Hand-over note after our visit to a maker of toy components

The customer wants a small quadcopter delivery drone, sold with its box. A family flies a light paper gift across a room or a calm garden, in dry weather, and watches through a camera. They expect 100,000 sets a year. They make parts on their own lines, pay for their own tooling and assemble by hand, so the drone must go together with hand tools.

**Load**
- The box takes a paper gift of 145 x 175 x 115 mm and 5 g.
- The drone carries 30 g in all, box included.
- The receiver takes the box off after landing and opens it, both by hand. Nobody wants a drop in flight.

**Flight**
- Take-off mass with the load stays under 250 g, the limit of the lightest drone class.
- The customer's chargers are for 7.4 V.
- Without the box it hovers on 17 W and flies for 0.12 h, about 7 minutes. With the full load it flies for at least 3 minutes.
- With the full load and a half-used battery, lift is still at least 1.25 times the weight.

**Size**
- Without the box, the drone fits a shelf tray of 350 x 350 x 140 mm with its rotors on.

**Use**
- The camera sends its picture to a phone. Its view is set before flight, anywhere from level to 50 degrees down, with the box in place. The rotors must not shake the picture.
- The user changes the battery without tools.
- One switch cuts everything, motors included. A blocked rotor must not overheat its motor or wiring.
- Lights show from below.

**Price**
- Parts and assembly come to no more than 20 US dollars a set, tooling apart.

How it is made, and who supplies what, is open.

---

## What a bulky 30 g does to a small drone

The load is light but large. A box round a 145 x 175 mm gift lies under the inner part of every rotor, so the air that lifts the drone also pushes the box down. I take a third of each wake as blocked: 0.33 x 1.2 (drag coefficient) / 2 = 20 per cent of the thrust lost.

My mass budget is 130 g for the craft and 24 g for the empty carton, 154 g together. Adding up the parts gives about 160 g for the craft, so I size the lift for 160 + 30 = 190 g. Hover with the load then needs 190 / 0.8 = 238 g of thrust, or 59 g a rotor.

## Choices that set the layout

| Question | Option | Result |
|---|---|---|
| Rotors | 75 mm, direct drive | Ideal power goes with 1 / diameter: 17 W x 145 / 75 x 0.88 (no gear loss) = 29 W in bare hover. Loses |
| | 145 mm, direct on a small brushed motor | Needs 7 mN m; the motor gives 1.7. Loses |
| | 145 mm, brushless motors | Works, but adds four three-phase controllers. Loses on the 20 dollars |
| | **145 mm, geared brushed motors** | Chosen |
| Box | Between the legs | 30 above the seam + 27.5 to the belly + 115 of gift = 173 mm tall, over the 140 mm tray. Loses |
| | On a cord | Swings, and the craft cannot stand on it. Loses |
| | **Taped under the skids** | Chosen; the craft takes off standing on its box |
| Camera angle | Servo | Adds a drive for a view that is set before flight. Loses on price |
| | **Friction pivot** | Chosen |

The rotor axes lie 115 mm from the centre on an X. Neighbouring axes are 163 mm apart, which leaves 17.6 mm between discs, and the whole is 308 mm square.

## Turning a 145 mm rotor with a 10 mm motor

I estimate 68 g of thrust and 8 mN m at 6,000 rpm for this blade; both go with the square of the speed.

- **Need:** 59 g means 5,600 rpm and 7.0 mN m.
- **Motor:** a bought coreless motor of 10 x 20 mm, 60,000 rpm at 7.4 V, gives 1.156 mN m per ampere after 0.15 A of no-load current.
- **Gears:** 63 / 11 teeth, module 0.3. At 1.6 A and 88 per cent efficiency the rotor gets 1.45 x 1.156 x 5.73 x 0.88 = 8.4 mN m, above the 7.0 needed.
- **Peak:** 12 mN m at 7,300 rpm on a full pack. The tooth force is 12 / 9.45 = 1.3 N.

The 1.97 mm steel shaft runs in two bronze bushes with their centres 12.3 mm apart. Motor socket and bearing tube are one moulding, so one tool holds the 11.1 mm between gear centres. The gear's hub bears up against the lower bush and carries the lift into the body. Diagonal rotors turn alike and neighbours turn opposite ways, so their torques cancel.

Each motor's tail stands in a slotted tower, which cools it. A rubber pad under the tower's roof holds it down.

## A body that is mostly skin

Two ABS half shells with 0.9 mm walls form body, arms and pods. Tongues locate them and 16 screws from below close them. The lower shell carries drives, board and battery; the upper one is a lid.

## Keeping the camera off the box

The camera hangs on four hollow silicone dampers between two plates. One screw squeezes a rubber washer in the pivot. I estimate 45 N mm of friction, against less than 8 N mm from the camera at any angle and full thrust.

The barrel's lower edge swings at √(25.8² + 33.4²) = 42 mm about a pivot 47 mm above the box. That leaves about 5 mm, and it sets the legs' length. Stops limit the tilt to 5 degrees up and 60 down.

## A box that weighs less than its load limit allows

The carton measures 164 x 195 x 129 mm. Its 0.172 m² of 0.18 mm card weigh about 21 g. The top lid, by which it hangs, is glued to its dust flaps. The bottom lid has slit locks, because a plain tuck could drop open under the gift.

Two strips of stretch-release tape hold it. Each skid has a flat only 2.2 mm wide, so 2 x 60 x 2.2 = 264 mm² carry 0.8 N of downwash and 0.5 N of load: 5 kPa.

## Materials and processes

At 100,000 sets, moulds pay for nearly every own part.

| Pieces | Material | Process, and what it asks |
|---|---|---|
| Shells, battery door | ABS, painted | Injection moulded; draft, slides for side openings |
| Camera halves, lens barrel | ABS, painted | Injection moulded; parted at seam or flange |
| Gear covers, cradle, hub caps | ABS; caps plated | Injection moulded; thin, even walls |
| Damper plates | PA6-GF30, painted | Injection moulded; ribs on thin arms |
| Propellers | PP | Injection moulded; two hands |
| Skids | PA6 | Injection moulded; cored from the inner side |
| Main gears, spacers | Acetal | Injection moulded; bores on core pins |
| Pinions | PA6 | Injection moulded |
| Lamp lenses | PC | Injection moulded; a slide for each hook |
| Dampers, grommets, motor pads | Silicone | Pressed in moulds |
| Rotor shafts | Stainless steel 420 | Cut, knurled, drilled, hardened, ground |
| Flight board | FR4 | Etched, placed, soldered |
| Foams | Foam | Die-cut |
| Carton | Card | Die-cut, folded, glued |

Bought: motors, bushes, battery, LEDs, switch, camera module and aerial, screws, pins, eyelets, washer, tape, glue.

## Power and leads

The pack holds two cells, 7.4 V and 320 mAh. It gives 14.4 A (45 x 0.32), and the motors draw about 9 A at most. An XT30 pair (15 A) and a 12 A main fuse suit that. The slide switch turns on transistors that feed everything, drives included. A blocked motor would draw 7.5 A at full throttle, and less in step with the throttle; a turning one draws under a third of that. The controller cuts the motors at 4 A. It must also cut them when one draws over half the blocked current for its throttle (3.75 A at full) for half a second, which is longer than a start takes, and keep them off until the next start. This second limit isn't in the model yet. Each motor has a 3 A fuse.

Motor and lamp leads run on opposite sides of each arm, the motor's glued to two ribs and the lamp's to one. The supply lead has a 54 mm loop, so its socket follows the battery out of the door. The camera's two wires loop in the open to allow the tilt.

## Assembly and service

1. Press bushes and motors into the lower shell; glue in the lamps.
2. Screw in cradle and board, plug in the leads, add the motor pads.
3. Close the shells; snap on the lenses.
4. Fit battery, door and skids.
5. Push in the geared shafts from below; add spacers, propellers, cross screws, caps and gear covers.
6. Hang mount and camera; tape on the carton.

A rotor's shaft and gear come out after its cover and cross screw, with the body shut; a motor needs the body open.

## Check against the brief

- **Gift of 145 x 175 x 115 mm:** met, about 162 x 194 x 127 mm inside.
- **5 g of gift within 30 g:** met; 6 g remain even with the carton at 24 g.
- **Under 250 g:** met, 190 g on the heavier count.
- **Tray:** met, 308 x 308 x 121 mm.
- **7.4 V:** met.
- **17 W in bare hover:** missed narrowly on paper. Four motors at 4.15 V and 0.96 A, plus 1.7 W of electronics, make about 17.6 W at 160 g. The craft must lose 8 g, from shells and skids first, and also whatever the camera and lamp changes below add: 15.9 x (152 / 160)^1.5 + 1.7 = 16.4 W. From shells and skids alone, 8 g is a seventh of their 56 g; how thin their walls can be and still fill and hold has to be worked out.
- **0.12 h:** missed narrowly. 85 per cent of 2.37 Wh / 17.6 W = 0.114 h. At 152 g it becomes 2.01 / 16.4 = 0.123 h. Power and time then pass by under 4 per cent on estimated weights, so a finished craft must be weighed and timed in hover.
- **3 minutes loaded:** to be tested; 2.0 Wh / 30 W = 4 minutes.
- **Lift of 1.25:** to be tested; 358 g x 0.8 / 190 g = 1.5 on a half-used pack.
- **Picture to a phone:** met, by the camera module's own Wi-Fi.
- **Camera, level to 50 degrees down with the box in place:** missed. The camera turns from 5 up to 60 down, but below about 15 degrees down the box's top fills the middle of the picture; the full range serves only the bare craft. Camera and dampers must move out ahead of the nose and higher, until the view at 50 degrees down clears the box's front edge; how far has to be worked out. The battery must go back as far as the body allows, and the front rotors carry the rest, which the lift test has to cover. Steadiness of the picture: to be tested.
- **Battery without tools:** met, by a latched door and a pull tab.
- **Switch cuts the motors:** met. Blocked rotor: missed as drawn. With the 4 A limit alone, a blocked motor at just under 4 A escapes the controller, and its 3 A fuse may hold for minutes, yet it takes (4 / 1.6)² = 6.3 times its working heat. That happens at 4 / 7.5 = 53 per cent throttle, where the second limit is 0.53 x 3.75 = 2.0 A and a turning motor draws under 1 A. Once that limit is in, the blocked one is cut after half a second, with the heat of 6.3 x 0.5 = 3 seconds' work; this is then to be tested.
- **Box held in flight, then off and open by hand:** to be tested, on tape and locks.
- **Lights from below:** met without the box, by one lens under each arm; missed from straight below with it, as the carton covers all four and they show only at a slant. The lamps must move out past 82 x √2 = 116 mm from the centre, on longer leads. Gear covers and their screws fill the pods' undersides there, so the pods must grow outward to hold them.
- **Hand tools:** met; screws, snaps, plugs, glue, soldered leads and light presses.
- **20 dollars:** not costed, so not shown; parts and assembly time must be priced before release. Brushed motors, the hand-set camera and the card box serve it.

Weak spots I don't accept, and change as said above: the box blocks the camera's steeper views and hides the lights from straight below; the craft is too heavy for its hover power and flying time; a blocked motor can escape the 4 A limit. Weak spots I accept: even at 152 g the craft is over my mass budget; the box costs a fifth of the thrust; the tower walls thin to 0.55 mm beside the motor leads, which makes the upper shell harder to fill, so its filling has to be worked out before the mould is cut.

The light card sags under the standing craft, and that stays open. As a plain beam of about 4,000 N/mm², the top lid would bend by 1.6 x 162³ / (48 x 4,000 x 0.094) = 380 mm, so it sinks until it is taut or meets the gift. It must be stiffened under the skids, within the 30 g; how has to be worked out. The lid locks hold only an estimated 2 N. Both need a trial with real card.

The model that follows has none of the three changes to camera, lamps and weight yet, nor the second current limit and the stiffer lid. All hold up its release, the first three because they alter the moulds.

design.py (build123d, millimetres) builds the pieces and their assembly, and ends with product, the parts list, where each made piece names the folder of its shop programs. Its other words: bodies: what moves as one, the first standing still; joins: how the copies of a body hold; joints: a tree, each at 0 in the pose drawn; after: joints that move first; holds_by: the pair that keeps a setting, or hand, or load; stops: copies that meet at the end of a range; couples: gears, screws, belts and cables; order: each copy with the way it comes from, and how far; show: about six seconds of the product at work; in_place: wound, tied or threaded where it sits; limbs: a latch, tab or flap that bends as part of its piece; yearly: how many are made in a year; spec: the ratings, loads, sizes and flows of such a product; drives: what moves each axis; tools: tool points with their payload; balances: it walks, flies, swims or balances; harnesses: wires and cables with their ends, holds and runs, cut to length; tolerances: datums, sizes and fits that matter, by piece. Part 1 of 2:

FILE: design.py
"""Geared camera quadcopter on a parcel. The nose points to -x; the craft's heights count from the seam between its shells."""
import math
from functools import cache

from build123d import *


# Mouldings and their tapping screws
WALL, COVER_WALL, CAMERA_WALL, CRADLE_WALL = 0.9, 1, 1.1, 1.1
DRAFT, BORE_DRAFT = 1, 0.75
SCREW_D, SMALL_SCREW_D = 1.7, 1.4
SHORT_SCREW, CROSS_SCREW, LONG_SCREW, TILT_SCREW = 5, 6, 8, 10
PLAY = 0.2  # of a peg or pin in a moulded hole
PILOT_D, CLEAR_D, WELL_D, BOSS_D = 1.35, 1.9, 3.5, 3.4
SMALL_PILOT_D, SMALL_CLEAR_D, SMALL_BOSS_D = 1.1, 1.6, 3

# Limits of the moulded press fits, under and over their sizes; the core pins are ground to suit
BUSH_FIT, MOTOR_FIT, GEAR_FIT, PINION_FIT = (-0.09, 0.035), (-0.08, 0.08), (-0.085, 0.03), (-0.085, 0.02)
CAP_FIT, CAP_SEAT_FIT = (-0.04, 0.1), (-0.1, 0.04)

# Hull, with x along one arm and y across it
ARM = 115
ARM_ANGLES = (135, 45, -45, -135)
ARM_NAMES = ("front right", "rear right", "rear left", "front left")
WAIST = 38  # half the body's width
POD_R = 16
POD_BLEND = 114  # the angle from the tip at which the neck runs into the pod
RIM = [(42, 18), (60, 13.3), (78, 10.3), (90, 9.4), (100, 11.3)]
CREST = [(0, 19.5), (28, 15.8), (46, 12.2), (65, 9.4), (90, 7.6), (ARM, 7.4)]
UNDERSIDE = [(0, 22), (28, 18.3), (44, 15.1), (60, 11.8), (88, 7.7), (ARM, 7.4)]
FULLNESS = [(0, 50), (40, 52), (80, 63), (ARM, 76)]  # per cent: 55 is an ellipse
TONGUE_STATIONS, TONGUE_L, TONGUE_H = (2, 8, 13, 18), 1.5, 1.5  # the tongues that locate the upper shell
RIBS = [(54.5, -7), (80, -3)]  # place and top of the ribs that the wires lie on
RIB_T, WIRE_Y = 0.9, 4.5
SPRUE_D = 3  # the upper shell is fed from inside; its sprue is cut off level with the rim

# Rotor drive
MODULE, PINION_TEETH, GEAR_TEETH, SHIFT = 0.3, 11, 63, 0.4
PINION_THINNING, GEAR_THINNING = 0.04, 0.1  # backlash for 0.1 of error in the centres
RATIO = GEAR_TEETH / PINION_TEETH
MOTOR_X = ARM - MODULE * (PINION_TEETH + GEAR_TEETH) / 2
MOTOR_D, MOTOR_L, MOTOR_RIM, MOTOR_SHAFT_D, MOTOR_SHAFT_L = 10, 20, 0.4, 1, 5  # the size that lifts the parcel
MOTOR_PAD_D, MOTOR_PAD_T, MOTOR_PAD_SLOT = 8.4, 3.5, 2.6
PRESS, CRUSH = 0.04, 0.09
SEAT_Z = -7.8  # underside of the pod's floor
FLOOR_Z = SEAT_Z + WALL
SOCKET_H, SOCKET_SEAT_H, SOCKET_SLOT_W = 12, 3, 2.2
BUSH_BORE, BUSH_D, BUSH_H = 2, 4, 2.5
TUBE_TOP = 7
SHAFT_D, SHAFT_FOOT, SHAFT_TOP, SHAFT_CHAMFER = 1.97, -11.5, 23.5, 0.3
END_PLAY = 0.2
GEAR_Z, GEAR_FACE, GEAR_WEB_D, GEAR_HUB_D = -10.5, 2, 15.6, 4
GEAR_HOLES, GEAR_HOLE_D, GEAR_HOLE_CIRCLE = 6, 3.2, 10.4
PINION_Z, PINION_FACE, PINION_BORE = -11, 3, 0.97
PLATEAU_Z = 8.3
TOWER_X, TOWER_TOP, TOWER_D, TOWER_TAPER, TOWER_SLOT_W = ARM - 11.4, 16.5, 11.5, 6, 1.2
LEAD_GROOVE_W, LEAD_GROOVE_WALL = 2.2, 0.55  # the groove for the motor's leads inside the tower, and the wall behind it
CATCH_Z = FLOOR_Z + MOTOR_L + 0.3  # the ledge and ribs that catch the motor in a crash
TOP_VENT, FLOOR_VENT, GUARD_SOCKET = Vector(ARM - 8.2, 9.2), Vector(ARM - 13, 8.2), Vector(ARM + 7.5, 3.5)
COVER_R, COVER_H, COVER_TIP_R, COVER_TAIL, COVER_EAR_T = 11.7, 5.4, 3.4, 15.6, 1.3
NOSE_X, NOSE_D = 14, 5  # the boss at the pod's tip, from the shaft
COVER_PEG_X, COVER_PEG_D = -17.6, 1.6
POD_SCREW = Vector(13.3, 0).rotate(Axis.Z, 102)
ROOT_SCREW_X, NECK_SCREW_X = 63, 92
SHELL_SCREWS = [(ROOT_SCREW_X, 0), (NECK_SCREW_X, 0), (ARM + POD_SCREW.X, POD_SCREW.Y), (ARM + POD_SCREW.X, -POD_SCREW.Y)]
SHELL_SCREW_Z = -1.6
POD_PILOT_TOP = SHELL_SCREW_Z + SHORT_SCREW + 0.5

# Propeller
PROP_D = 145
STEM_Z, STEM_D, HUB_R, BLADE_Z, HUB_TOP = 14, 5, 4.5, 23.6, 26.2
CROSS_Z, CROSS_SCREW_D, CROSS_HOLE_D, CROSS_PILOT_D, CROSS_SEAT = 21.5, 1.2, 1.3, 1, 3
CAP_SEAT_D, CAP_R, POST_TOP = 6.4, 4, 27.5
CAP_SPIGOT, CAP_PRESS = 2.8, 0.1  # the cap is pushed into the hub
BLADE_EDGE, CAMBER = 0.7, 0.055
BLADE = [  # radius, leading edge, trailing edge, pitch angle, thickness, rise
    (3.4, 2.2, -2.2, 20, 1.7, 0), (8, 3.6, -3.8, 19, 1.5, 0), (14, 5.6, -6.6, 17.5, 1.3, 0.1), (22, 7, -9.2, 16, 1.1, 0.4),
    (33, 7, -9.7, 15, 1.1, 0.8), (45, 6.6, -8.9, 13.5, 1, 1.2), (57, 6, -7.6, 12.5, 1, 1.6), (66, 5.5, -6.4, 11.5, 0.9, 1.9),
    (70, 5, -5.7, 11, 0.9, 2), (PROP_D / 2, 3.4, -4.2, 11, 0.9, 2.1)]
PROP_ANGLES = (-56, -13, 27, -57)
PROP_HANDS = (1, -1, 1, -1)  # 1 turns anticlockwise, seen from above

# Lamps
LAMP_X, LAND_Z, LAND_SLOPE = 72, -10.6, 9
LAND = Plane(Pos(LAMP_X, 0, LAND_Z) * Rot(0, -LAND_SLOPE, 0))
LAMP_D, LAMP_Z = 3, -7.8
LENS_R = 5
HOOK_X, HOOK_T, HOOK_W, HOOK_L, BARB = 15, 1, 2.4, 6, 0.35
RAMP = 0.3  # the backs of the barbs slope by this, so that a fingernail's pull frees the lens

# Belly, battery bay and door
BELLY_Z = -27.5
BAY_Z = BELLY_Z + WALL
KEEL_L, KEEL_W, KEEL_RAKE = 59, 32, 16
BELLY_L, BELLY_W = 37, 50
WINDOW_X, WINDOW_W, WINDOW_H = -6.5, 9, 6
BATTERY_L, BATTERY_W, BATTERY_H, BATTERY_X = 42, 25, 8, 4
BATTERY_END = BATTERY_X + BATTERY_L / 2
TAB_Y, TAB_W, TAB_T, TAB_Z, TAB_REACH, TAB_FOLD = 1, 10, 0.2, 1.9, 9, 9  # the cell's pull tab
KEEPER_H, KEEPER_W, KEEPER_BACK, KEEPER_LEAD = 0.6, 16, 40, 20  # the rib behind the cell and the slopes of its faces
BAY_W, BAY_H = 26, 9.5  # leaves room for a cell that has swollen by a tenth
ROOF_Z = BAY_Z + BAY_H
CUSHION_Y, CUSHION_L, CUSHION_W, CUSHION_T = 8, 24, 5, 2
CHUTE_X, CHUTE_W, CHUTE_SLOPE, CHEEK_H = 15, 10.6, 25, 4  # takes the mated XT30 pair, 10.2 x 5.2
CHUTE = Plane(Pos(BATTERY_END, 0, ROOF_Z) * Rot(0, CHUTE_SLOPE, 0))
TIE_POST_L, TIE_POST_T, TIE_Z = 4, 1.5, -2.5
CRADLE_SCREWS, CRADLE_EAR_Z = [(6.3, 17.3), (6.3, -17.3)], -22.2
DOOR = Plane((KEEL_L / 2, 0, BELLY_Z), (0, 1, 0), Vector(1, 0, 0).rotate(Axis.Y, KEEL_RAKE))
DOOR_W, DOOR_H, DOOR_DEPTH, DOORWAY_TOP = 28, 18.2, 5, -11.3
HINGE = Vector(0, -0.9, 1.9)  # in the door's plane
HINGE_AT = DOOR.from_local_coords(HINGE)
HINGE_R, PIN_D, PIN_L, LUG_Y, LUG_W = 1.8, 1.5, 8, 9, 4
HEEL_L, HEEL_R = 2.6, 0.6
DOOR_OPEN = 90 - KEEL_RAKE + math.degrees(math.asin((BELLY_Z - HINGE_AT.Z - HEEL_R) / HEEL_L))
LATCH_Y, LATCH_W, LATCH_T, LATCH_BEND, LINTEL_T = 16, 4, 1.05, 6.1, 2.6
LATCH_BACK = 30  # the barb's back, which lies at 45 degrees to the door's swing
LATCH_LEAD = 0.55  # the barb's lead-in starts this far under the latch's top, so that the doorway's edge always meets the ramp
DOOR_WINDOW_W, DOOR_WINDOW_H, DOOR_WINDOW_R = 10, 3.5, 1.5
LIP_W, LIP_H = 11, 1.2

# Flight board
BOARD_L, BOARD_W, BOARD_T, BOARD_Z = 50, 44, 0.8, -14.8
NOSE_NOTCH_X, TAIL_NOTCH_X, NOTCH_W = -20, CHUTE_X - 0.8, 17.2
BOARD_HOLES = [(x, y) for x in (-13, 13) for y in (-18, 18)]
GROMMET_BORE, GROMMET_NECK, GROMMET_D, GROMMET_LIP = 2.5, 3.7, 5.5, 1.3
EYELET_L, EYELET_WALL, EYELET_FLANGE, BOARD_POST_D = 3, 0.3, 4, 4.4
EYELET_Z = (BOARD_T - EYELET_L) / 2
SWITCH_Y, SWITCH_MID, SWITCH_TRAVEL, SWITCH_PINS, SWITCH_LEGS = 20, 2.2, 2, (-2, 0, 2), (-4.1, 4.1)
SWITCH_PIN_HOLE, SWITCH_LEG_HOLE = 0.9, 1.5
BAROMETER, FOAM_SIZE, FOAM_WINDOW, FOAM_R, FOAM_H = (-9.5, 0), (6.4, 5.8), (3.2, 2.6), 0.5, 2
MOTOR_SOCKET, LAMP_SOCKET, CAMERA_SOCKET, AERIAL_PAD, BATTERY_PADS = (20.5, 19), (21.8, 11.1), (WINDOW_X, -19), (7, -19.5), (10.4, -7)

# Skids: height, inner and outer reach along the arm, and width of a leg's root
ROOT = [(-17.5, 35, 53, 11.4), (-22, 35.3, 53.5, 11.2), (-27, 37.3, 54.8, 10), (-32, 43.2, 56.8, 7.8),
        (-37, 50.4, 58.8, 5.8), (-42, 54.5, 60.1, 5), (-46, 55.7, 60.6, 4.7), (-50, 56.1, 60.7, 4.6)]
ROOT_CORE = [(-19, 36.5, 51.5, 8.5), (-22, 36.8, 51.9, 8.3), (-27, 39.3, 53, 7), (-32, 45.8, 55, 4.8), (-36, 51.6, 56.7, 3.1), (-41, 55.7, 58.3, 2.1)]
PAD_Z = ROOT[0][0]
LEG_R, LEG_D, SKID_BEND, SKID_Z, SKID_FLAT = 58.4, 4.4, 8, -90.5, 0.3
SKID_Y = LEG_R / math.sqrt(2)
LEG_SCREW_X, LEG_SEAT_T, LEG_BOSS_H, LEG_PEG_X, LEG_PEG_D = 44, 1.3, 7.3, 49.5, 2

# Camera mount
DAMPER_XY, DAMPER_Z, DAMPER_D, DAMPER_H, DAMPER_NECK, DAMPER_WALL = 20.5, -34.8, 14.4, 7.6, 6, 0.8
DAMPER_BORE = DAMPER_NECK - 2 * DAMPER_WALL
DAMPERS = [(x, y) for x in (-DAMPER_XY, DAMPER_XY) for y in (-DAMPER_XY, DAMPER_XY)]
PLATE_T, EYE_D, SPOKE_W, SPOKE_RIB = 1.2, 11.4, 6, 0.9
UPPER_PLATE_Z = DAMPER_Z + DAMPER_H / 2
LOWER_PLATE_Z = DAMPER_Z - DAMPER_H / 2 - PLATE_T
MOUNT_SCREWS, SPIGOT_D = [(0, 18.5), (0, -18.5)], 3
TRAY_X, TRAY_L, TRAY_W, TRAY_Z = -2.5, 17, 16, -43.2
PIVOT = Vector(15, 0, -44)
LUG_R, LUG_T, EAR_R, EAR_T, NUT_EAR_T, EAR_RAKE = 3.5, 3, 2.85, 1.6, 4.8, 57
RING_BORE, RING_D, RING_T, RING_SEAT, RING_GAP = 2.2, 5, 1, 0.55, 0.25  # the rubber washer that holds the tilt, and its recess
HEAD_EAR_Y, NUT_EAR_Y = -LUG_T / 2 - RING_GAP - EAR_T, LUG_T / 2 + NUT_EAR_T
TILT_UP, TILT_RANGE = 5, 65

# Camera, level, about its pivot
CAMERA_L, CAMERA_W, CAMERA_H, CAMERA_DRAFT = 20, 36, 34, 1.5
CAMERA = Plane((-5.8, 0, -19.8), (0, 1, 0), (1, 0, 0))  # the seam of its halves; z points to the rear
CAMERA_SCREWS, CAMERA_SCREW_Z = [(x, y) for x in (-14.8, 14.8) for y in (-13.8, 13.8)], 1.4
CABLE_HOLE_D = 5.5
RED_LOOP = [(-6.5, -21, -29), (-3, -26, -29), (2, -29, -25), (13, -31, -26), (24, -31, -36), (27, -29, -47), (20, -25, -56), (11, -21, -62)]
BLACK_LOOP = [(-5, -20, -28), (1, -24, -32), (18, -28, -45), (32, -26, -57), (24, -23, -63), (13, -21, -63)]
BARREL_D, BARREL_L, OPTIC_D = 28, 10, 8
MODULE_Z, MODULE_T = CAMERA_WALL + WALL - CAMERA_L / 2, 0.8
POST_X, POST_Y, POST_L, POST_W = 11, 9, 4.6, 2.7
MODULE_BACK, CAMERA_PADS = MODULE_Z + MODULE_T, {"plus": 1.2, "minus": -1.2}
AERIAL_X, AERIAL_D, AERIAL_LOOP, AERIAL_FOOT, AERIAL_HOLE_Y = -7, 5.5, (-2.5, 3.5), -9, -13.7

# Parcel
CARTON_L, CARTON_W, CARTON_H = 164, 195, 129
CARD = 0.18  # light 7-point card, which keeps the carton to the load that the craft lifts
GLUE_L, GLUE_W, GLUE_T, GLUE_INSET = 120, 3, 0.2, 6
CREASE_R, FLAP_GAP, LID_GAP, TUCK_GAP, DUST_DROP = 0.4, 4, 1, 1, CARD + GLUE_T
WALL_EDGE = CARD + DUST_DROP + CREASE_R + 0.2
TUCK, DUST_FLAP, GLUE_FLAP = 12, 15, 12
LOCK_L, LOCK_CATCH, LOCK_RAMP, LOCK_Z = 8, 0.4, 2, DUST_DROP + CARD + PLAY  # the slit locks of the bottom lid
LOCK_ROOT, LOCK_TIP = TUCK_GAP + CARD / 2 + CREASE_R, TUCK_GAP + CARD / 2 - LOCK_CATCH
LOCK_SHOULDER = [(LOCK_ROOT, LID_GAP), (LOCK_TIP, LID_GAP), (LOCK_TIP, LOCK_L - LOCK_RAMP), (LOCK_ROOT, LOCK_L)]  # from the carton's corner
TAPE_L, TAPE_W, TAPE_T = 60, 6, 0.5
SEAM_Z = CARTON_H + TAPE_T - SKID_Z


def tan(angle):
    return math.tan(math.radians(angle))


def peg(at, root, tip, d, draft=DRAFT):
    """A drafted boss or core pin along z, d across at its tip."""
    plane = Plane((*at, root), (0.6, 0.8, 0), (0, 0, tip - root))
    return Solid.make_cone(d / 2 + abs(tip - root) * tan(draft), d / 2, abs(tip - root), plane)


def rod(start, end, d):
    way = Vector(end) - Vector(start)
    return Solid.make_cylinder(d / 2, way.length, Plane(start, z_dir=way))


def block(xs, ys, zs):
    return Solid.make_box(*(abs(b - a) for a, b in (xs, ys, zs)), Plane((min(xs), min(ys), min(zs))))


def rib(xs, ys, root, tip, draft=BORE_DRAFT):
    """A drafted wall along z that spans xs and ys at its tip."""
    grow = 2 * abs(tip - root) * tan(draft)
    return Solid.make_loft([Wire.make_rect(abs(xs[1] - xs[0]) + g, abs(ys[1] - ys[0]) + g, Plane((sum(xs) / 2, sum(ys) / 2, z)))
                            for z, g in ((root, grow), (tip, 0))], ruled=True)


def on_arms(shapes):
    return [shape.rotate(Axis.Z, angle) for angle in ARM_ANGLES for shape in shapes]


def rounded(length, width, radius, z, x=0, y=0):
    with BuildSketch(Plane((x, y, z))) as outline:
        RectangleRounded(length, width, radius)
    return outline.sketch


def drop(plane, head, tip, tail):
    """A drop shape: a circle of radius head, drawn out toward -x to one of radius tip."""
    way = Vector(0, 1).rotate(Axis.Z, math.degrees(math.asin((head - tip) / tail)))
    a, b = way * head, way * tip - Vector(tail, 0)
    with BuildSketch(plane) as outline:
        with BuildLine():
            ThreePointArc(a, (head, 0), (a.X, -a.Y))
            Line((a.X, -a.Y), (b.X, -b.Y))
            ThreePointArc((b.X, -b.Y), (-tail - tip, 0), b)
            Line(b, a)
        make_face()
    return outline.sketch


# ---- Hull


def level_at(rows, x):
    """Height and slope at x of the curve through the rows, which is level at both ends."""
    curve, low, high = Edge.make_spline([Vector(row) for row in rows], [Vector(1, 0)] * 2), 0, 1
    for _ in range(30):
        t = (low + high) / 2
        low, high = (t, high) if (curve @ t).X < x else (low, t)
    return (curve @ t).Y, (curve % t).Y / (curve % t).X


@cache
def stations():
    """The sections of half an arm, each square to the rim, from the waist to the pod."""
    blend = Vector(1, 0).rotate(Axis.Z, POD_BLEND)
    points = [Vector(WAIST, 0).rotate(Axis.Z, 45), *map(Vector, RIM), Vector(ARM, 0) + blend * POD_R]
    rim = Edge.make_spline(points, [Vector(1, -1).normalized(), blend.rotate(Axis.Z, -90)])
    found = []
    for k in range(21):
        point, way = rim @ (k / 20), rim % (k / 20)
        x = round(point.X + point.Y * way.Y / way.X, 9)
        found.append((Vector(x, 0), point, level_at(CREST, x), level_at(UNDERSIDE, x), level_at(FULLNESS, x)[0] / 100))
    return found


def hull_section(station, inset):
    """Two curves, from the crest and from the underside to the rim, where both keep their draft."""
    spine, rim, crest, underside, full = station
    way = (rim - spine).normalized()
    rim = rim - way * inset
    reach, curves = (rim - spine) * full, []
    for up, (high, slope) in ((Vector(0, 0, 1), crest), (Vector(0, 0, -1), underside)):
        high -= inset * math.hypot(1, slope)
        shoulder = high + slope * reach.X
        curves.append(Edge.make_bezier(spine + up * high, spine + reach + up * shoulder, rim + (up - way * tan(3)) * shoulder * full, rim))
    return curves


@cache
def skin(inset):
    """The faces of the hull: lofted flanks and revolved pods."""
    sections = [hull_section(station, inset) for station in stations()]
    flanks = Shell.make_loft([Wire(section) for section in sections]).faces()
    pods = [Face.revolve(curve, 2 * POD_BLEND, Axis((ARM, 0, 0), (0, 0, -1))) for curve in sections[-1]]
    return on_arms([*flanks, *(flank.mirror(Plane.XZ) for flank in flanks), *pods])


def half_skin(inset, side):
    return [face for face in skin(inset) if face.position_at(0.5, 0.5).Z * side > 0]


def plan(inset):
    """The hull's outline at the seam."""
    rim = [edge for face in half_skin(inset, 1) for edge in face.edges() if abs((edge @ 0.5).Z) < 0.001]
    return Face(Wire(rim))


def hull(inset, side=0):
    """The X-shaped body, so far inside its skin: whole, or the half above (1) or below (-1) the seam."""
    return Solid(Shell([*half_skin(inset, side), plan(inset)] if side else skin(inset)))


def root_section(row, inset=0):
    z, inner, outer, width = row
    with BuildSketch(Plane(((inner + outer) / 2, 0, z))) as outline:
        Ellipse((outer - inner) / 2 - inset, width / 2 - inset)
    return outline.sketch


def tower_form(inset):
    return peg((TOWER_X, 0), 4, TOWER_TOP - inset, TOWER_D - 1.8 * inset, TOWER_TAPER)


def upper_form(inset, side=0):
    """Hull, motor towers and the plateaus on the pods."""
    with BuildPart() as plateau:
        loft([drop(Plane((ARM + 4.5, 0, z)), 7.5 + grow - inset, 4 + grow - inset, 9) for z, grow in ((4, 0.5), (PLATEAU_Z - inset, 0))], ruled=True)
        add(tower_form(inset))
        fillet(plateau.edges().sort_by(Axis.Z)[-1], 1.2 - inset)
    with BuildPart() as form:
        add(hull(inset, side))
        add(on_arms([plateau.part]))
    return form.part


def upper_openings():
    """Cooling slots in tower and pod, the shaft's hole and the sockets for propeller guards."""
    slots = [Pos(TOWER_X, 0) * Rot(0, 0, angle) * rib((4.2, 6.8), (-TOWER_SLOT_W / 2, TOWER_SLOT_W / 2), TOWER_TOP + 1, PLATEAU_Z + 0.4, DRAFT) for angle in ARM_ANGLES]
    with BuildPart() as vents:
        with BuildSketch(Plane.XY.offset(4)):
            for side in (1, -1):
                with Locations((TOP_VENT.X, side * TOP_VENT.Y)):
                    SlotOverall(6, 2.2, rotation=side * 30)
        extrude(amount=5, taper=-2)
    guards = [peg((GUARD_SOCKET.X, side * GUARD_SOCKET.Y), PLATEAU_Z + 1, 6, 2.2) for side in (-1, 1)]
    return on_arms([*slots, *vents.solids(), *guards, peg((ARM, 0), PLATEAU_Z + 1, 6, 5)])


def make_upper_shell():
    tail_bore = peg((MOTOR_X, 0), 4, CATCH_Z, MOTOR_D + 2 * PLAY, BORE_DRAFT)  # the motor stands outboard of the tower's axis, and its leads pass inboard
    groove = tower_form(LEAD_GROOVE_WALL) & rib((TOWER_X - TOWER_D, TOWER_X), (-LEAD_GROOVE_W / 2, LEAD_GROOVE_W / 2), 0, CATCH_Z + 1.5)
    with BuildPart() as room:
        add(upper_form(WALL))
        add(on_arms([tail_bore + groove]))
        bosses = [peg(at, 12, -2, BOSS_D + 0.8 if at[1] else SMALL_BOSS_D) for at in SHELL_SCREWS]
        ribs = [rib((x - RIB_T / 2, x + RIB_T / 2), (-16, 16), 14, level_at(CREST, x)[0] - 3.5) for x, _ in RIBS]
        ribs += [Pos(MOTOR_X, 0) * Rot(0, 0, angle) * rib((MOTOR_PAD_D / 2 + PLAY, 7), (-0.6, 0.6), TOWER_TOP, CATCH_Z) for angle in (0, 105, -105)]
        add([*on_arms(bosses + ribs), peg((0, 0), CREST[0][1], -2, SPRUE_D, 0.6)], mode=Mode.SUBTRACT)
    with BuildPart() as nose:
        add(peg((ARM + NOSE_X, 0), 0, 4, NOSE_D - 0.1, 3))
        fillet(nose.edges().sort_by(Axis.Z)[-1], 1.5)
    with BuildPart() as shell:
        add(upper_form(0, 1))
        add(on_arms([nose.part]))
        add(room.part, mode=Mode.SUBTRACT)
        pilots = [rod((x, y, -1), (x, y, POD_PILOT_TOP if y else level_at(CREST, x)[0] - 1.2), SMALL_PILOT_D) for x, y in SHELL_SCREWS]
        add(upper_openings() + on_arms(pilots), mode=Mode.SUBTRACT)
    return shell.part


def lower_form(inset, side=0):
    """Hull, keel and belly, with flat seats for gear covers, lenses and legs."""
    rise, floor = 22, BELLY_Z + inset
    with BuildPart() as seats:
        loft([drop(Plane((ARM, 0, z)), COVER_R + grow - inset, COVER_TIP_R + grow - inset, COVER_TAIL) for z, grow in ((SEAT_Z + inset, 0), (-4, 0.2))], ruled=True)
        for lift, grow in ((inset, 0), (4, 0.3)):
            with BuildSketch(Plane(Pos(0, 0, lift) * LAND.location)):
                SlotCenterToCenter(22.4, 2 * (LENS_R + 0.3 + grow - inset))
        loft(ruled=True)
        loft([root_section((PAD_Z + lift, *ROOT[0][1:]), inset - grow) for lift, grow in ((inset, 0), (7, 0.4))], ruled=True)
    with BuildPart() as belly:
        for length, width, radius, rake in ((KEEL_L, KEEL_W, 1.5, KEEL_RAKE), (BELLY_L, BELLY_W, 3, 2)):
            length += 2 * inset * (tan(rake) - math.hypot(1, tan(rake)))
            loft([rounded(length + 2 * up * tan(rake), width - 2 * inset + 2 * up * tan(2), radius - inset, floor + up) for up in (0, rise - inset)], ruled=True)
    with BuildPart() as form:
        add(hull(inset, side))
        add([belly.part, *on_arms(seats.solids())])
    return form.part


def hook_z(end):
    """The height of the ledge that a lens hook catches on."""
    return LAND_Z + end * HOOK_X * tan(LAND_SLOPE) + HOOK_L


def lower_openings():
    """All that opens downward: screw wells, peg holes, pod vents, the lower bush seat, hook slots and the hatch for the camera plug."""
    wells = [peg(at, -14, SHELL_SCREW_Z, WELL_D, BORE_DRAFT) for at in SHELL_SCREWS]
    vents = [peg((FLOOR_VENT.X, side * FLOOR_VENT.Y), -9, -3, 3) for side in (-1, 1)]
    hooks = [rib((LAMP_X + end * (HOOK_X - HOOK_T - 0.5), LAMP_X + end * HOOK_X), (-HOOK_W / 2 - 0.1, HOOK_W / 2 + 0.1), -15, hook_z(end) + 0.2) for end in (-1, 1)]
    seat = rod((ARM, 0, SEAT_Z - 1), (ARM, 0, SEAT_Z + BUSH_H), BUSH_D - PRESS)
    nose = rod((ARM + NOSE_X, 0, SEAT_Z - 1), (ARM + NOSE_X, 0, -1.5), SMALL_PILOT_D)
    mount = [rod((*at, BELLY_Z - 1), (*at, BELLY_Z + 5.2), PILOT_D) for at in MOUNT_SCREWS]
    pegs = [rod((ARM + COVER_PEG_X, 0, SEAT_Z - 1), (ARM + COVER_PEG_X, 0, SEAT_Z + 1.3), COVER_PEG_D + PLAY)]
    hatch = rib((WINDOW_X - 3.2, WINDOW_X + 3.2), (-22.5, -15.5), BELLY_Z - 1, BAY_Z + 1, 3)
    return [*on_arms([*wells, *vents, *hooks, *pegs, seat, nose]), *mount, hatch]


def side_openings(reach=40):
    """What the mould's slides form: the doorway, the plug's window, the switch's slot and the holes for the hinge pins."""
    with BuildPart() as doorway:
        with BuildSketch(Plane.YZ.offset(KEEL_L / 2 - 2)):
            half = [(BAY_W / 2, BAY_Z), (BAY_W / 2, DOORWAY_TOP - 3.5), (5, DOORWAY_TOP)]
            Polygon(*half, *[(-y, z) for y, z in half[::-1]], align=None)
        extrude(amount=reach)
    window = block((WINDOW_X - WINDOW_W / 2, WINDOW_X + WINDOW_W / 2), (-23.5, -reach), (BAY_Z + 0.3, BAY_Z + 0.3 + WINDOW_H))
    slot = block((-2.6, 2.6), (23.5, reach), (BOARD_Z - SWITCH_MID - 1.3, BOARD_Z - SWITCH_MID + 1.3))
    pins = [rod(HINGE_AT + (0, side * (LUG_Y - 1), 0), HINGE_AT + (0, side * reach, 0), PIN_D - PRESS / 2) for side in (-1, 1)]
    return [doorway.part, window, slot, *pins]


def along_rim(shape):
    """Copies of a shape on both flanks of an arm, with its x pointing inward from the rim."""
    places = [Plane(rim, spine - rim, (0, 0, 1)).location for spine, rim, *_ in (stations()[k] for k in TONGUE_STATIONS)]
    return [copy for place in places for copy in (place * shape, (place * shape).mirror(Plane.XZ))]


def tongue():
    """Stands on a gusset, clear of the upper shell's wall by the play; its sloping top leads that shell in."""
    sections = []
    for z, lead in ((-0.2, 0), (TONGUE_H - 0.8, 0.08), (TONGUE_H, 0.6)):
        outer, inner = WALL + PLAY + lead, WALL + PLAY + TONGUE_L - z * tan(DRAFT)
        sections.append(Wire.make_rect(inner - outer, RIB_T - 2 * z * tan(DRAFT), Plane(((inner + outer) / 2, 0, z))))
    return Solid.make_loft(sections, ruled=True)


def keeper():
    """The cell rides over this rib, and its cushions press it down behind it."""
    foot = BATTERY_END - 0.2
    crest = foot + KEEPER_H / tan(KEEPER_BACK)
    with BuildPart() as ridge:
        with BuildSketch(Plane((0, 0, BAY_Z), (1, 0, 0), (0, -1, 0))):
            Polygon((foot, 0), (crest, -WALL), (crest + 0.5 + KEEPER_H / tan(KEEPER_LEAD), 0), (crest + 0.5, KEEPER_H), (crest, KEEPER_H), align=None)
        extrude(amount=KEEPER_W / 2, both=True)
    return ridge.part


def make_lower_shell():
    socket = peg((MOTOR_X, 0), SEAT_Z, FLOOR_Z + SOCKET_H, MOTOR_D + 0.5 + 2 * WALL, BORE_DRAFT)
    socket_top, socket_foot = socket.split(Plane.XY.offset(FLOOR_Z + SOCKET_SEAT_H), Keep.BOTH)  # its foot runs into the pod's curved wall
    with BuildPart() as drive_seat:  # bearing tube and motor socket, tied to the pod by spokes
        add(peg((ARM, 0), SEAT_Z + 0.3, TUBE_TOP, BUSH_D + 2 * WALL, BORE_DRAFT))
        add(socket_top)
        add(rib((MOTOR_X, ARM), (-RIB_T / 2, RIB_T / 2), SEAT_Z + 0.3, 3))
        add(rib((MOTOR_X - 7, MOTOR_X - 3), (-1.3, 1.3), TUBE_TOP, 1), mode=Mode.SUBTRACT)  # way out for the motor's leads
        slot = rib((3, 7), (-SOCKET_SLOT_W / 2, SOCKET_SLOT_W / 2), TUBE_TOP, FLOOR_Z + SOCKET_SEAT_H + 1)  # lets air to the can
        add([Pos(MOTOR_X, 0) * Rot(0, 0, angle) * slot for angle in (60, -60)], mode=Mode.SUBTRACT)
    with BuildPart() as room:
        add(lower_form(WALL, -1))
        extrude(plan(WALL), 1.5, dir=(0, 0, 1))
        bosses = [peg(at, -14, 2, WELL_D + 2 * WALL, BORE_DRAFT) for at in SHELL_SCREWS]
        bosses += [peg((ARM + NOSE_X, 0), -9, 2, BOSS_D), peg((LAMP_X, 0), -13, LAMP_Z, LAMP_D + 2 * WALL), peg((LEG_SCREW_X, 0), PAD_Z, PAD_Z + LEG_BOSS_H, BOSS_D)]
        ribs = [rib((x - RIB_T / 2, x + RIB_T / 2), (-16, 16), -15, top) for x, top in RIBS]
        ribs += [Pos(ARM, 0) * Rot(0, 0, angle) * rib((BUSH_D / 2 + 0.3, 12.8), (-RIB_T / 2, RIB_T / 2), -8, -3.5) for angle in (0, 102, -102)]
        ribs += [rib((LAMP_X + end * (HOOK_X - 0.3), LAMP_X + end * (HOOK_X + 1)), (-1.1, 1.1), -15, hook_z(end)) for end in (-1, 1)]
        ribs += [Pos(LEG_SCREW_X, 0) * Rot(0, 0, angle) * rib((-reach, reach), (-RIB_T / 2, RIB_T / 2), PAD_Z, PAD_Z + 5) for angle, reach in ((55, 8), (-55, 8))]
        ribs += along_rim(rib((0, WALL + PLAY + TONGUE_L + 0.1), (-RIB_T / 2 - 0.05, RIB_T / 2 + 0.05), -10, 2, 0.5))
        posts = [peg(at, BELLY_Z, top, BOSS_D) for places, top in ((CRADLE_SCREWS, CRADLE_EAR_Z), (MOUNT_SCREWS, BELLY_Z + 6.1)) for at in places]
        posts += [peg(at, BELLY_Z, BOARD_Z + EYELET_Z, BOARD_POST_D) for at in BOARD_HOLES]
        lintel = DOOR.location * block((-LATCH_W / 2, LATCH_W / 2), (LATCH_Y - 1, LATCH_Y + 1.4), (-LINTEL_T, 0))
        add([*on_arms([*bosses, *ribs, socket_foot]), *posts, lintel, keeper()], mode=Mode.SUBTRACT)
    with BuildPart() as windows:  # between the spokes
        with BuildSketch(Plane((ARM, 0, SEAT_Z - 1))):
            for start in (30, -72):
                SlotArc(Edge.make_circle(7.2, start_angle=start, end_angle=start + 42), 4.6)
        extrude(amount=3)
    with BuildPart() as relief:  # a close seat centres the motor at its pinion's end, and six crush ribs grip it
        add(peg((MOTOR_X, 0), TUBE_TOP, FLOOR_Z + SOCKET_SEAT_H, MOTOR_D + 0.15, BORE_DRAFT))
        add(peg((MOTOR_X, 0), 0, FLOOR_Z, MOTOR_D, 0.6))
        add([Pos(MOTOR_X, 0) * Rot(0, 0, angle) * rib((-6, 6), (-0.2, 0.2), SEAT_Z, FLOOR_Z + MOTOR_L / 2, DRAFT) for angle in (30, 90, 150)], mode=Mode.SUBTRACT)
    with BuildPart() as lugs:
        with BuildSketch(Plane.XZ.offset(LUG_Y), Plane.XZ.offset(-LUG_Y - LUG_W)):
            with Locations((HINGE_AT.X, HINGE_AT.Z)):
                Circle(HINGE_R)
                Polygon((0, -HINGE_R), (0, HINGE_R), (-5.5, HINGE_R), (-2, -HINGE_R), align=None)
        extrude(amount=LUG_W)
    with BuildPart() as shell:
        add(lower_form(0, -1))
        add(on_arms([peg((ARM + NOSE_X, 0), 0, SEAT_Z, NOSE_D)]))
        add(room.part, mode=Mode.SUBTRACT)
        add([*on_arms([drive_seat.part, *along_rim(tongue())]), lugs.part, peg((0, 0), BELLY_Z, UPPER_PLATE_Z, SPIGOT_D)])
        bores = [rod((MOTOR_X, 0, FLOOR_Z), (MOTOR_X, 0, TUBE_TOP), MOTOR_D - CRUSH), rod((MOTOR_X, 0, SEAT_Z - 1), (MOTOR_X, 0, 0), 4.6),
                 rod((ARM, 0, TUBE_TOP - BUSH_H), (ARM, 0, TUBE_TOP + 1), BUSH_D - PRESS), peg((ARM, 0), TUBE_TOP, SEAT_Z, BUSH_D - 0.8, BORE_DRAFT),
                 rod((LAMP_X, 0, -13), (LAMP_X, 0, 0), LAMP_D + PLAY),
                 peg((LEG_SCREW_X, 0), PAD_Z + LEG_BOSS_H + 1, PAD_Z - 1, PILOT_D - 0.1, BORE_DRAFT), rod((LEG_PEG_X, 0, PAD_Z - 1), (LEG_PEG_X, 0, PAD_Z + 2), LEG_PEG_D + PLAY),
                 *(rod((*at, -2), (*at, 2), SMALL_CLEAR_D + PLAY) for at in SHELL_SCREWS), *windows.solids(), relief.part]
        pilots = [peg(at, BOARD_Z, BAY_Z + 3, PILOT_D - 0.1, BORE_DRAFT) for at in BOARD_HOLES]
        pilots += [peg(at, BOARD_Z, BAY_Z - 0.2, SMALL_PILOT_D - 0.1, BORE_DRAFT) for at in CRADLE_SCREWS]
        add(on_arms(bores) + pilots, mode=Mode.SUBTRACT)
        add(lower_openings() + side_openings(), mode=Mode.SUBTRACT)
    return shell.part


# ---- Rotor drive


def cover_form(inset, top=0):
    """The gear cover's drop shape, whose tail slopes up toward the arm."""
    with BuildPart() as form:
        loft([drop(Plane.XY.offset(z), COVER_R - inset + z * tan(1.5), COVER_TIP_R - inset, COVER_TAIL + z * 0.6 - inset / 5) for z in (top, inset - COVER_H)], ruled=True)
        fillet(form.edges().group_by(Axis.Z)[0], 1.2 - inset)
    return form.part


def cover_well():
    return peg((NOSE_X, 0), -COVER_H, -COVER_EAR_T, WELL_D)


def make_gear_cover():
    with BuildPart() as cover:
        add(cover_form(0))
        add(peg((NOSE_X, 0), 0, -3, NOSE_D + 0.2))
        add(rib((COVER_R - 2, NOSE_X), (-2, 2), 0, -3, DRAFT))
        add(cover_form(COVER_WALL, 0.1) - block((-25, COVER_PEG_X + 1), (-5, 5), (-COVER_H, 1)), mode=Mode.SUBTRACT)
        add(peg((COVER_PEG_X, 0), 0, 1, COVER_PEG_D - 0.2, 5))
        add([cover_well(), rod((NOSE_X, 0, -3), (NOSE_X, 0, 1), CLEAR_D)], mode=Mode.SUBTRACT)
        with BuildSketch(Plane.XY.offset(-COVER_H)):
            Circle(1.5)
            for angle in ARM_ANGLES:
                SlotArc(Edge.make_circle(6.8, start_angle=angle - 20, end_angle=angle + 20), 3.2)
        extrude(amount=2, mode=Mode.SUBTRACT)
    return cover.part


def gear_outline(teeth, shift, thinning, z):
    """Involute teeth of 20 degrees, one of them on +x; each flank is an arc through three points of the involute."""
    pitch = MODULE * teeth / 2
    base, root, tip = pitch * math.cos(math.radians(20)), pitch - MODULE * (1.35 - shift), pitch + MODULE * (0.9 + shift)
    roll = lambda r: math.tan(math.acos(base / r)) - math.acos(base / r)
    half = (MODULE * (math.pi / 2 + 2 * shift * tan(20)) - thinning) / (2 * pitch) + roll(pitch)
    spot = lambda k, side, r: Vector(r, 0).rotate(Axis.Z, 360 * k / teeth + side * math.degrees(half - roll(max(r, base))))
    foot, edges = max(base, root), []
    for k in range(teeth):
        for side in (-1, 1):
            edges.append(Edge.make_three_point_arc(*(spot(k, side, r) for r in (foot, (foot + tip) / 2, tip))))
            if root < base:
                edges.append(Edge.make_line(spot(k, side, root), spot(k, side, foot)))
        edges += [Edge.make_line(spot(k, -1, tip), spot(k, 1, tip)), Edge.make_line(spot(k, 1, root), spot(k + 1, -1, root))]
    with BuildSketch(Plane.XY.offset(z)) as outline:
        make_face(edges)
    return outline.sketch


def make_main_gear():
    with BuildPart() as gear:
        extrude(gear_outline(GEAR_TEETH, -SHIFT, GEAR_THINNING, GEAR_Z), GEAR_FACE, dir=(0, 0, 1))
        add([peg((0, 0), z - way, z + way * 0.55, GEAR_WEB_D, 10) for z, way in ((GEAR_Z, 1), (GEAR_Z + GEAR_FACE, -1))], mode=Mode.SUBTRACT)
        add([peg((0, 0), GEAR_Z + GEAR_FACE / 2, z, GEAR_HUB_D) for z in (SHAFT_FOOT, SEAT_Z - END_PLAY)])
        with PolarLocations(GEAR_HOLE_CIRCLE / 2, GEAR_HOLES):
            Hole(GEAR_HOLE_D / 2, 20)
        Hole((SHAFT_D - PRESS) / 2, 20)
    return gear.part


def make_pinion():
    with BuildPart() as pinion:
        extrude(gear_outline(PINION_TEETH, SHIFT, PINION_THINNING, PINION_Z), PINION_FACE, dir=(0, 0, 1))
        Hole(PINION_BORE / 2, 20)
    return pinion.part


def make_rotor_shaft():
    with BuildPart() as shaft:  # knurled where the main gear sits
        add(rod((0, 0, SHAFT_FOOT), (0, 0, SHAFT_TOP), SHAFT_D))
        chamfer(shaft.edges().filter_by(GeomType.CIRCLE), SHAFT_CHAMFER)
        add(rod((0, -2, CROSS_Z), (0, 2, CROSS_Z), CROSS_HOLE_D), mode=Mode.SUBTRACT)
    return shaft.part


def make_bush():
    with BuildPart() as bush:
        add(rod((0, 0, 0), (0, 0, BUSH_H), BUSH_D))
        Hole(BUSH_BORE / 2)
        chamfer(bush.edges().filter_by(GeomType.CIRCLE), 0.15)
    return bush.part


def make_shaft_spacer():
    with BuildPart() as spacer:
        add(peg((0, 0), TUBE_TOP + END_PLAY, STEM_Z, 4))
        Hole((BUSH_BORE + PLAY) / 2, 20)
    return spacer.part


def chord_point(row, hand, part, lift=0):
    """A point of a blade's camber line: part runs from 0 at the trailing edge to 1 at the leading edge."""
    radius, lead, trail, pitch, _, rise = row
    y = trail + part * (lead - trail)
    return Vector(radius, hand * y, BLADE_Z + rise + y * tan(pitch) - CAMBER * (lead - trail) * (2 * part - 1) ** 2 + lift)


def blade_section(row, hand):
    upper, lower = ([chord_point(row, hand, part, side * t / 2) for part, t in ((0, BLADE_EDGE), (0.5, row[4]), (1, BLADE_EDGE))] for side in (1, -1))
    return Wire([Edge.make_spline(upper), Edge.make_line(upper[2], lower[2]), Edge.make_spline(lower[::-1]), Edge.make_line(lower[0], upper[0])])


def cross_hole(reach=5):
    return rod((0, CROSS_SEAT - CROSS_SCREW - 0.5, CROSS_Z), (0, reach, CROSS_Z), CROSS_PILOT_D) + rod((0, CROSS_SEAT, CROSS_Z), (0, reach, CROSS_Z), 2.6)


def make_propeller(hand):
    with BuildPart() as propeller:
        with BuildSketch(Plane.YZ):
            with BuildLine():
                Polyline((STEM_D / 2 + 0.15, 20), (STEM_D / 2, STEM_Z), (0, STEM_Z), (0, HUB_TOP), (CAP_R, HUB_TOP),
                         (HUB_R - 0.03, BLADE_Z + 1.4), (HUB_R, BLADE_Z - 1.6))
                RadiusArc((HUB_R, BLADE_Z - 1.6), (STEM_D / 2 + 0.15, 20), 3)
            make_face()
        revolve()
        blade = Solid.make_loft([blade_section(row, hand) for row in BLADE])
        with PolarLocations(0, 2):
            add(blade)
        post = peg((0, 0), 22, POST_TOP, 3.6)
        add(post)
        pocket = rod((0, 0, 23), (0, 0, HUB_TOP), CAP_SEAT_D) - post  # takes the cap
        add([pocket, rod((0, 0, STEM_Z), (0, 0, SHAFT_TOP + 1), BUSH_BORE), cross_hole()], mode=Mode.SUBTRACT)
        add(peg((0, 0), STEM_Z, STEM_Z + 0.4, BUSH_BORE - 0.2, 45), mode=Mode.SUBTRACT)
    return propeller.part


def make_propeller_a():
    return make_propeller(1)


def make_propeller_b():
    return make_propeller(-1)


def make_hub_cap():
    seat, inside = (CAP_SEAT_D + CAP_PRESS) / 2, CAP_SEAT_D / 2 - COVER_WALL - 0.1
    with BuildPart() as cap:
        with BuildSketch(Plane.XZ):
            with BuildLine():
                Polyline((CAP_R, 0), (seat, 0), (seat, 0.3 - CAP_SPIGOT), (seat - 0.3, -CAP_SPIGOT), (inside + 0.1, -CAP_SPIGOT), (inside, CAP_R - COVER_WALL - inside))
                RadiusArc((0, CAP_R - COVER_WALL), (inside, CAP_R - COVER_WALL - inside), inside)
                Line((0, CAP_R - COVER_WALL), (0, CAP_R))
                RadiusArc((0, CAP_R), (CAP_R, 0), CAP_R)
            make_face()
        revolve()
    return cap.part


def make_motor_can():
    with BuildPart() as can:
        add(rod((0, 0, -MOTOR_L), (0, 0, 0), MOTOR_D))
        fillet(can.edges().group_by(Axis.Z)[-1], 0.4)
        add(rod((0, 0, 0), (0, 0, 0.5), 3))
        add([rod((0, 0, -MOTOR_L), (0, 0, MOTOR_RIM - MOTOR_L), MOTOR_D - 1), rod((0, 0, 2 - MOTOR_L), (0, 0, 1), MOTOR_SHAFT_D + 0.06)], mode=Mode.SUBTRACT)
    return can.part


def make_motor_shaft():
    with BuildPart() as shaft:
        add(rod((0, 0, 3 - MOTOR_L), (0, 0, MOTOR_SHAFT_L), MOTOR_SHAFT_D))
        chamfer(shaft.edges().group_by(Axis.Z)[-1], 0.1)
    return shaft.part


def make_motor_pad():
    """Squeezed by a sixth under the tower's roof, it holds the motor down and against turning; the leads pass its slot."""
    with BuildPart() as pad:
        with BuildSketch():
            Circle(MOTOR_PAD_D / 2)
            SlotCenterPoint((-MOTOR_PAD_D / 2, 0), (0, 0), MOTOR_PAD_SLOT, mode=Mode.SUBTRACT)
        extrude(amount=MOTOR_PAD_T)
    return pad.part


# ---- Lamps


def lens_form(radius):
    """A capsule that sinks into the arm toward its outer end."""
    with BuildPart() as form:
        plane = Plane(LAND.location * Pos(0.5, 0, 1.8) * Rot(0, -5, 0) * Rot(90, 0, 0))
        with BuildSketch(plane):
            SlotCenterToCenter(23, 2 * radius)
            split(bisect_by=Plane.XZ, keep=Keep.BOTTOM)
        revolve(axis=Axis(plane.origin, plane.x_dir))
    return form.part


def make_lamp_lens():
    with BuildPart() as lens:
        add(lens_form(LENS_R))
        add(lens_form(LENS_R - 1), mode=Mode.SUBTRACT)
        split(bisect_by=LAND, keep=Keep.BOTTOM)
        for end in (-1, 1):  # snap hooks
            top = hook_z(end)
            hook = [(0, top - HOOK_L - 0.6), (0, top), (BARB + 0.1, top + RAMP), (BARB + 0.1, top + 0.6), (-0.3, top + 1.8), (-HOOK_T, top + 1.8), (-HOOK_T - 0.1, top - HOOK_L - 1.4)]
            with BuildSketch(Plane.XZ):
                Polygon(*[(LAMP_X + end * (HOOK_X - 0.05 + x), z) for x, z in hook][::end], align=None)
            extrude(amount=HOOK_W / 2, both=True)
    return lens.part


def make_lamp():
    with BuildPart() as lamp:
        add(rod((0, 0, 1), (0, 0, 5.2), LAMP_D))
        fillet(lamp.edges().sort_by(Axis.Z)[-1], 1.4)
        add(rod((0, 0, 0), (0, 0, 1), 3.8))
        add([block((x - 0.25, x + 0.25), (-0.25, 0.25), (-4, 0)) for x in (-1.25, 1.25)])
    return lamp.part

# ---- Skids


def root_edge(row, side, inset=0):
    """The half of a root's section that faces outward (-y), between its two extremes along x."""
    z, inner, outer, width = row
    a, b = (outer - inner) / 2 - inset, width / 2 - inset
    plane = Plane(Rot(0, 0, -90 + side * 45) * Pos((inner + outer) / 2, 0, z))
    start = math.atan2(b * plane.y_dir.X, a * plane.x_dir.X)
    return [plane.from_local_coords((a * math.cos(start - k * math.pi / 8), b * math.sin(start - k * math.pi / 8))) for k in range(9)]


def skid_path(top):
    low = SKID_Z + LEG_D / 2 - SKID_FLAT
    with BuildLine(Plane.XZ.offset(SKID_Y)) as path:
        FilletPolyline((-SKID_Y, top), (-SKID_Y, low), (SKID_Y, low), (SKID_Y, top), radius=SKID_BEND)
    return path.wire()


def skid_hollows(grow=0):
    """The roots are cored from the inner side, with a slot for the screwdriver, and the runner has a ribbed channel there."""
    hollows = []
    for side in (1, -1):
        sections = []
        for row, end in zip(ROOT_CORE, (1, 0, 0, 0, 0, -1)):
            arc = root_edge(row, side, -grow)
            points = [p + (0, 0, end * (grow + (p.Y - arc[4].Y) * tan(DRAFT))) for p in (*arc, arc[-1] + (-5, 16, 0), arc[0] + (5, 16, 0), arc[0])]
            sections.append(Wire([Edge.make_spline(points[:-3]), *Wire.make_polygon(points[-4:], close=False).edges()]))
        screw = Vector(LEG_SCREW_X, 0).rotate(Axis.Z, -90 + side * 45)
        with BuildPart() as slot:
            extrude(drop(Plane(screw + (0, 16, PAD_Z - LEG_SEAT_T + grow), (0, 1, 0)), WELL_D / 2 + 0.5 + grow, WELL_D / 2 + grow, 16), 20, dir=(0, 0, -1))
        hollows += [Solid.make_loft(sections), slot.part]
    path = Plane.XZ.offset(SKID_Y).to_local_coords(skid_path(ROOT[-1][0] - 1))
    with BuildPart() as channel:
        with BuildSketch(Plane.XZ.offset(SKID_Y + 0.9 + grow)):
            for edge in path.edges().sort_by(Axis.Y)[:3]:
                cells = max(1, round(edge.length / 16))
                for k in range(cells):
                    cell = edge.trim(k / cells + 1.5 / edge.length, (k + 1) / cells - 1.5 / edge.length)
                    if edge.geom_type == GeomType.LINE:
                        with Locations(cell @ 0.5):
                            SlotCenterToCenter(cell.length, 2 + grow)
                    else:
                        SlotArc(cell, 2 + grow)
        extrude(amount=LEG_D, dir=(0, 1, 0))
    return hollows + channel.solids()


def make_skid():
    """The left skid."""
    with BuildPart() as root:
        loft([root_section(row) for row in ROOT])
        add(peg((LEG_PEG_X, 0), PAD_Z, PAD_Z + 2, LEG_PEG_D - 0.2, 3))
        add(rod((LEG_SCREW_X, 0, PAD_Z), (LEG_SCREW_X, 0, PAD_Z - 2 * LEG_SEAT_T), CLEAR_D), mode=Mode.SUBTRACT)
    path = skid_path(ROOT[-1][0] + 0.2)
    with BuildPart() as skid:
        with BuildSketch(Plane(path @ 0, (0, 1, 0), path % 0)):
            Circle(LEG_D / 2)
        sweep(path=path)
        split(bisect_by=Plane.XY.offset(SKID_Z))
        add([root.part.rotate(Axis.Z, angle) for angle in ARM_ANGLES[2:]])
        add(skid_hollows(), mode=Mode.SUBTRACT)
    return skid.part


# ---- Battery, board and door


def make_battery():
    """The pouch with its pull tab of tape, which the shut door folds up."""
    with BuildPart() as battery:
        Box(BATTERY_L, BATTERY_W, BATTERY_H, align=(Align.CENTER, Align.CENTER, Align.MIN))
        fillet(battery.edges().filter_by(Axis.X), 2)
        fillet(battery.faces().filter_by(Axis.X).edges(), 1)
        with BuildSketch(Plane.XZ.offset(-TAB_Y)):
            with BuildLine():
                knee = Vector(BATTERY_L / 2 + TAB_REACH, TAB_Z)
                FilletPolyline((BATTERY_L / 2 - 1, TAB_Z), knee, knee + Vector(0, TAB_FOLD).rotate(Axis.Z, -KEEL_RAKE), radius=1.5)
            trace(line_width=TAB_T)
        extrude(amount=TAB_W, dir=(0, 1, 0))
    return battery.part


def cradle_form(inset, rear=BATTERY_END - 0.2, foot=BAY_Z):
    half = BAY_W / 2 + CRADLE_WALL - inset
    return rib((BATTERY_X - BATTERY_L / 2 - 0.5 - CRADLE_WALL + inset, rear), (-half, half), foot, ROOF_Z + CRADLE_WALL - inset, DRAFT)


def chute_form(inset, foot, top):
    """A wedge on the cradle's roof, which ends so far over the chute's floor."""
    half = CHUTE_W / 2 + CRADLE_WALL - inset
    return rib((CHUTE_X + inset, BATTERY_END - 0.6), (-half, half), foot, ROOF_Z + 10, BORE_DRAFT).split(CHUTE.offset(top), Keep.BOTTOM)


def cradle_mouth():
    """The lead-in for the cell on the roof and both walls."""
    return Solid.make_loft([Wire.make_rect(BAY_W - 0.2 + 2.6 * flare, 2 * (BAY_H - 0.1 + flare), Plane((BATTERY_END + x, 0, BAY_Z), (0, 1, 0), (1, 0, 0)))
                            for x, flare in ((-1.5, 0), (0.1, 0.55))], ruled=True)


def cradle_arches():
    return [rib(xs, (-BAY_W, BAY_W), BAY_Z - 1, CRADLE_EAR_Z, 5) for xs in ((-15, 2), (10.5, 21))]


def make_battery_cradle():
    """A hood along the whole cell, with two windows in its roof, that keeps it from the board. Its chute leads the plug pair in from the doorway, and the supply lead is tied to its post."""
    with BuildPart() as cradle:
        add([cradle_form(0), chute_form(0, ROOF_Z + WALL / 2, CHEEK_H)])
        add(rib((CHUTE_X + 0.3, CHUTE_X + 0.3 + TIE_POST_L), (-CHUTE_W / 2 - 0.3, -CHUTE_W / 2 - 0.3 - TIE_POST_T), ROOF_Z + WALL / 2, TIE_Z + 3.5, 0.6))
        with BuildSketch(Plane.XY.offset(CRADLE_EAR_Z)):
            SlotCenterPoint((CRADLE_SCREWS[0][0], 0), CRADLE_SCREWS[0], 4.4)
            with Locations(*CRADLE_SCREWS):
                Circle(SMALL_CLEAR_D / 2, mode=Mode.SUBTRACT)
        extrude(amount=1)
        channel = rib((CHUTE_X - 1, BATTERY_END + 1), (-CHUTE_W / 2, CHUTE_W / 2), TIE_Z, ROOF_Z - 1, 0.6)
        toe = channel.split(Plane.YZ.offset(BATTERY_END - 1.4))
        add([cradle_form(CRADLE_WALL, BATTERY_END + 1, BAY_Z - 1), cradle_mouth(), chute_form(CRADLE_WALL, ROOF_Z - 1, -CRADLE_WALL), channel.split(CHUTE), toe], mode=Mode.SUBTRACT)
        with BuildSketch(Plane((-1.5, 0, ROOF_Z))):
            with GridLocations(15.5, 0, 2, 1):
                RectangleRounded(13.5, 10.5, 1.5)
        extrude(amount=2, both=True, mode=Mode.SUBTRACT)
        add(cradle_arches(), mode=Mode.SUBTRACT)
    return cradle.part


def make_cell_cushion():
    """Two lie under the cradle's roof; squeezed by a quarter, they press the cell down behind its rib."""
    with BuildPart() as cushion:
        extrude(rounded(CUSHION_L, CUSHION_W, FOAM_R, 0), CUSHION_T)
    return cushion.part


def door_form(inset, foot=0):
    """A shallow hood with an arched top."""
    with BuildPart() as form:
        for z in (foot, DOOR_DEPTH - inset):
            lean = inset + z * tan(6)
            with BuildSketch(Plane.XY.offset(z)) as outline:
                half = [(DOOR_W / 2 - lean, 1 + lean), (DOOR_W / 2 - lean, DOOR_H - 4 - 0.65 * lean), (5 - 0.2 * lean, DOOR_H - lean)]
                Polygon(*half, *[(-x, y) for x, y in half[::-1]], align=None)
                fillet(outline.vertices(), 2 - inset)
        loft(ruled=True)
        fillet(form.edges().group_by(Axis.Z)[-1], 1.2 - inset)
    return form.part


def latch_slot(top=DOOR_H + 1):
    """Frees the latch from the door's top, so that a fingernail can press it down."""
    with BuildPart() as slot:
        with BuildSketch(Plane.YZ):
            Polygon((LATCH_Y, -LINTEL_T + 0.1), (top, -LINTEL_T + 0.1), (top, DOOR_DEPTH - COVER_WALL), (LATCH_Y, DOOR_DEPTH - COVER_WALL), align=None)
        extrude(amount=LATCH_W / 2 + 1, both=True)
    return slot.part


def make_battery_door():
    with BuildPart() as door:
        add(door_form(0))
        for x in (LUG_Y - 0.2 - LUG_W, 0.2 - LUG_Y):  # knuckles, whose heels stop the open door
            plane = Plane(HINGE + (x, 0, 0), (0, 1, 0), (1, 0, 0))
            extrude(drop(plane, HINGE_R, HEEL_R, HEEL_L), LUG_W, dir=(1, 0, 0))
            add(block((x, x + LUG_W), (HINGE.Y, 2), (HINGE.Z - 1.3, HINGE.Z + 1.3)))
        add(door_form(COVER_WALL, -1), mode=Mode.SUBTRACT)
        with BuildSketch(Plane.XY.offset(DOOR_DEPTH - COVER_WALL)):  # a fingertip pulls the door open by this lip
            with Locations((0, DOOR_H + LIP_H - 2.5)):
                RectangleRounded(LIP_W, 5, 1.5)
        extrude(amount=COVER_WALL)
        with BuildSketch(Plane.YZ):
            catch, rise = 0.1 - LINTEL_T, BARB + 0.1
            crest = catch - rise / tan(LATCH_BACK)
            Polygon((LATCH_Y - LATCH_T - 0.1, DOOR_DEPTH - 0.5), (LATCH_Y - LATCH_T, crest - 1.1), (LATCH_Y - LATCH_LEAD, crest - 1.1), (LATCH_Y + rise, crest),
                    (LATCH_Y, catch), (LATCH_Y, DOOR_DEPTH - 0.5), align=None)
        extrude(amount=LATCH_W / 2, both=True)
        extrude(rounded(DOOR_WINDOW_W, DOOR_WINDOW_H, DOOR_WINDOW_R, DOOR_DEPTH, 0, LATCH_Y - LATCH_T - 1.2 - DOOR_WINDOW_H / 2), -2 * WALL, mode=Mode.SUBTRACT)
        add([latch_slot(), rod(HINGE - (DOOR_W, 0, 0), HINGE + (DOOR_W, 0, 0), PIN_D + PLAY)], mode=Mode.SUBTRACT)
    return door.part


def make_hinge_pin():
    with BuildPart() as pin:
        add(rod((0, 0, 0), (0, 0, PIN_L), PIN_D))
        chamfer(pin.edges().filter_by(GeomType.CIRCLE), 0.15)
    return pin.part


def board_outline():
    with BuildSketch() as outline:
        RectangleRounded(BOARD_L, BOARD_W, 3)
        with Locations((NOSE_NOTCH_X - BOARD_L / 2, 0), (TAIL_NOTCH_X + BOARD_L / 2, 0)):
            Rectangle(BOARD_L, NOTCH_W, mode=Mode.SUBTRACT)
        fillet(outline.vertices().filter_by(lambda v: abs(abs(v.Y) - NOTCH_W / 2) < 0.01), 1)
    return outline.sketch


def make_flight_board():
    with BuildPart() as board:
        extrude(board_outline(), BOARD_T)
        with Locations(*BOARD_HOLES):
            Hole(GROMMET_NECK / 2)
        for places, d in ((SWITCH_PINS, SWITCH_PIN_HOLE), (SWITCH_LEGS, SWITCH_LEG_HOLE)):
            with Locations(*[(x, SWITCH_Y) for x in places]):
                Hole(d / 2)
    return board.part
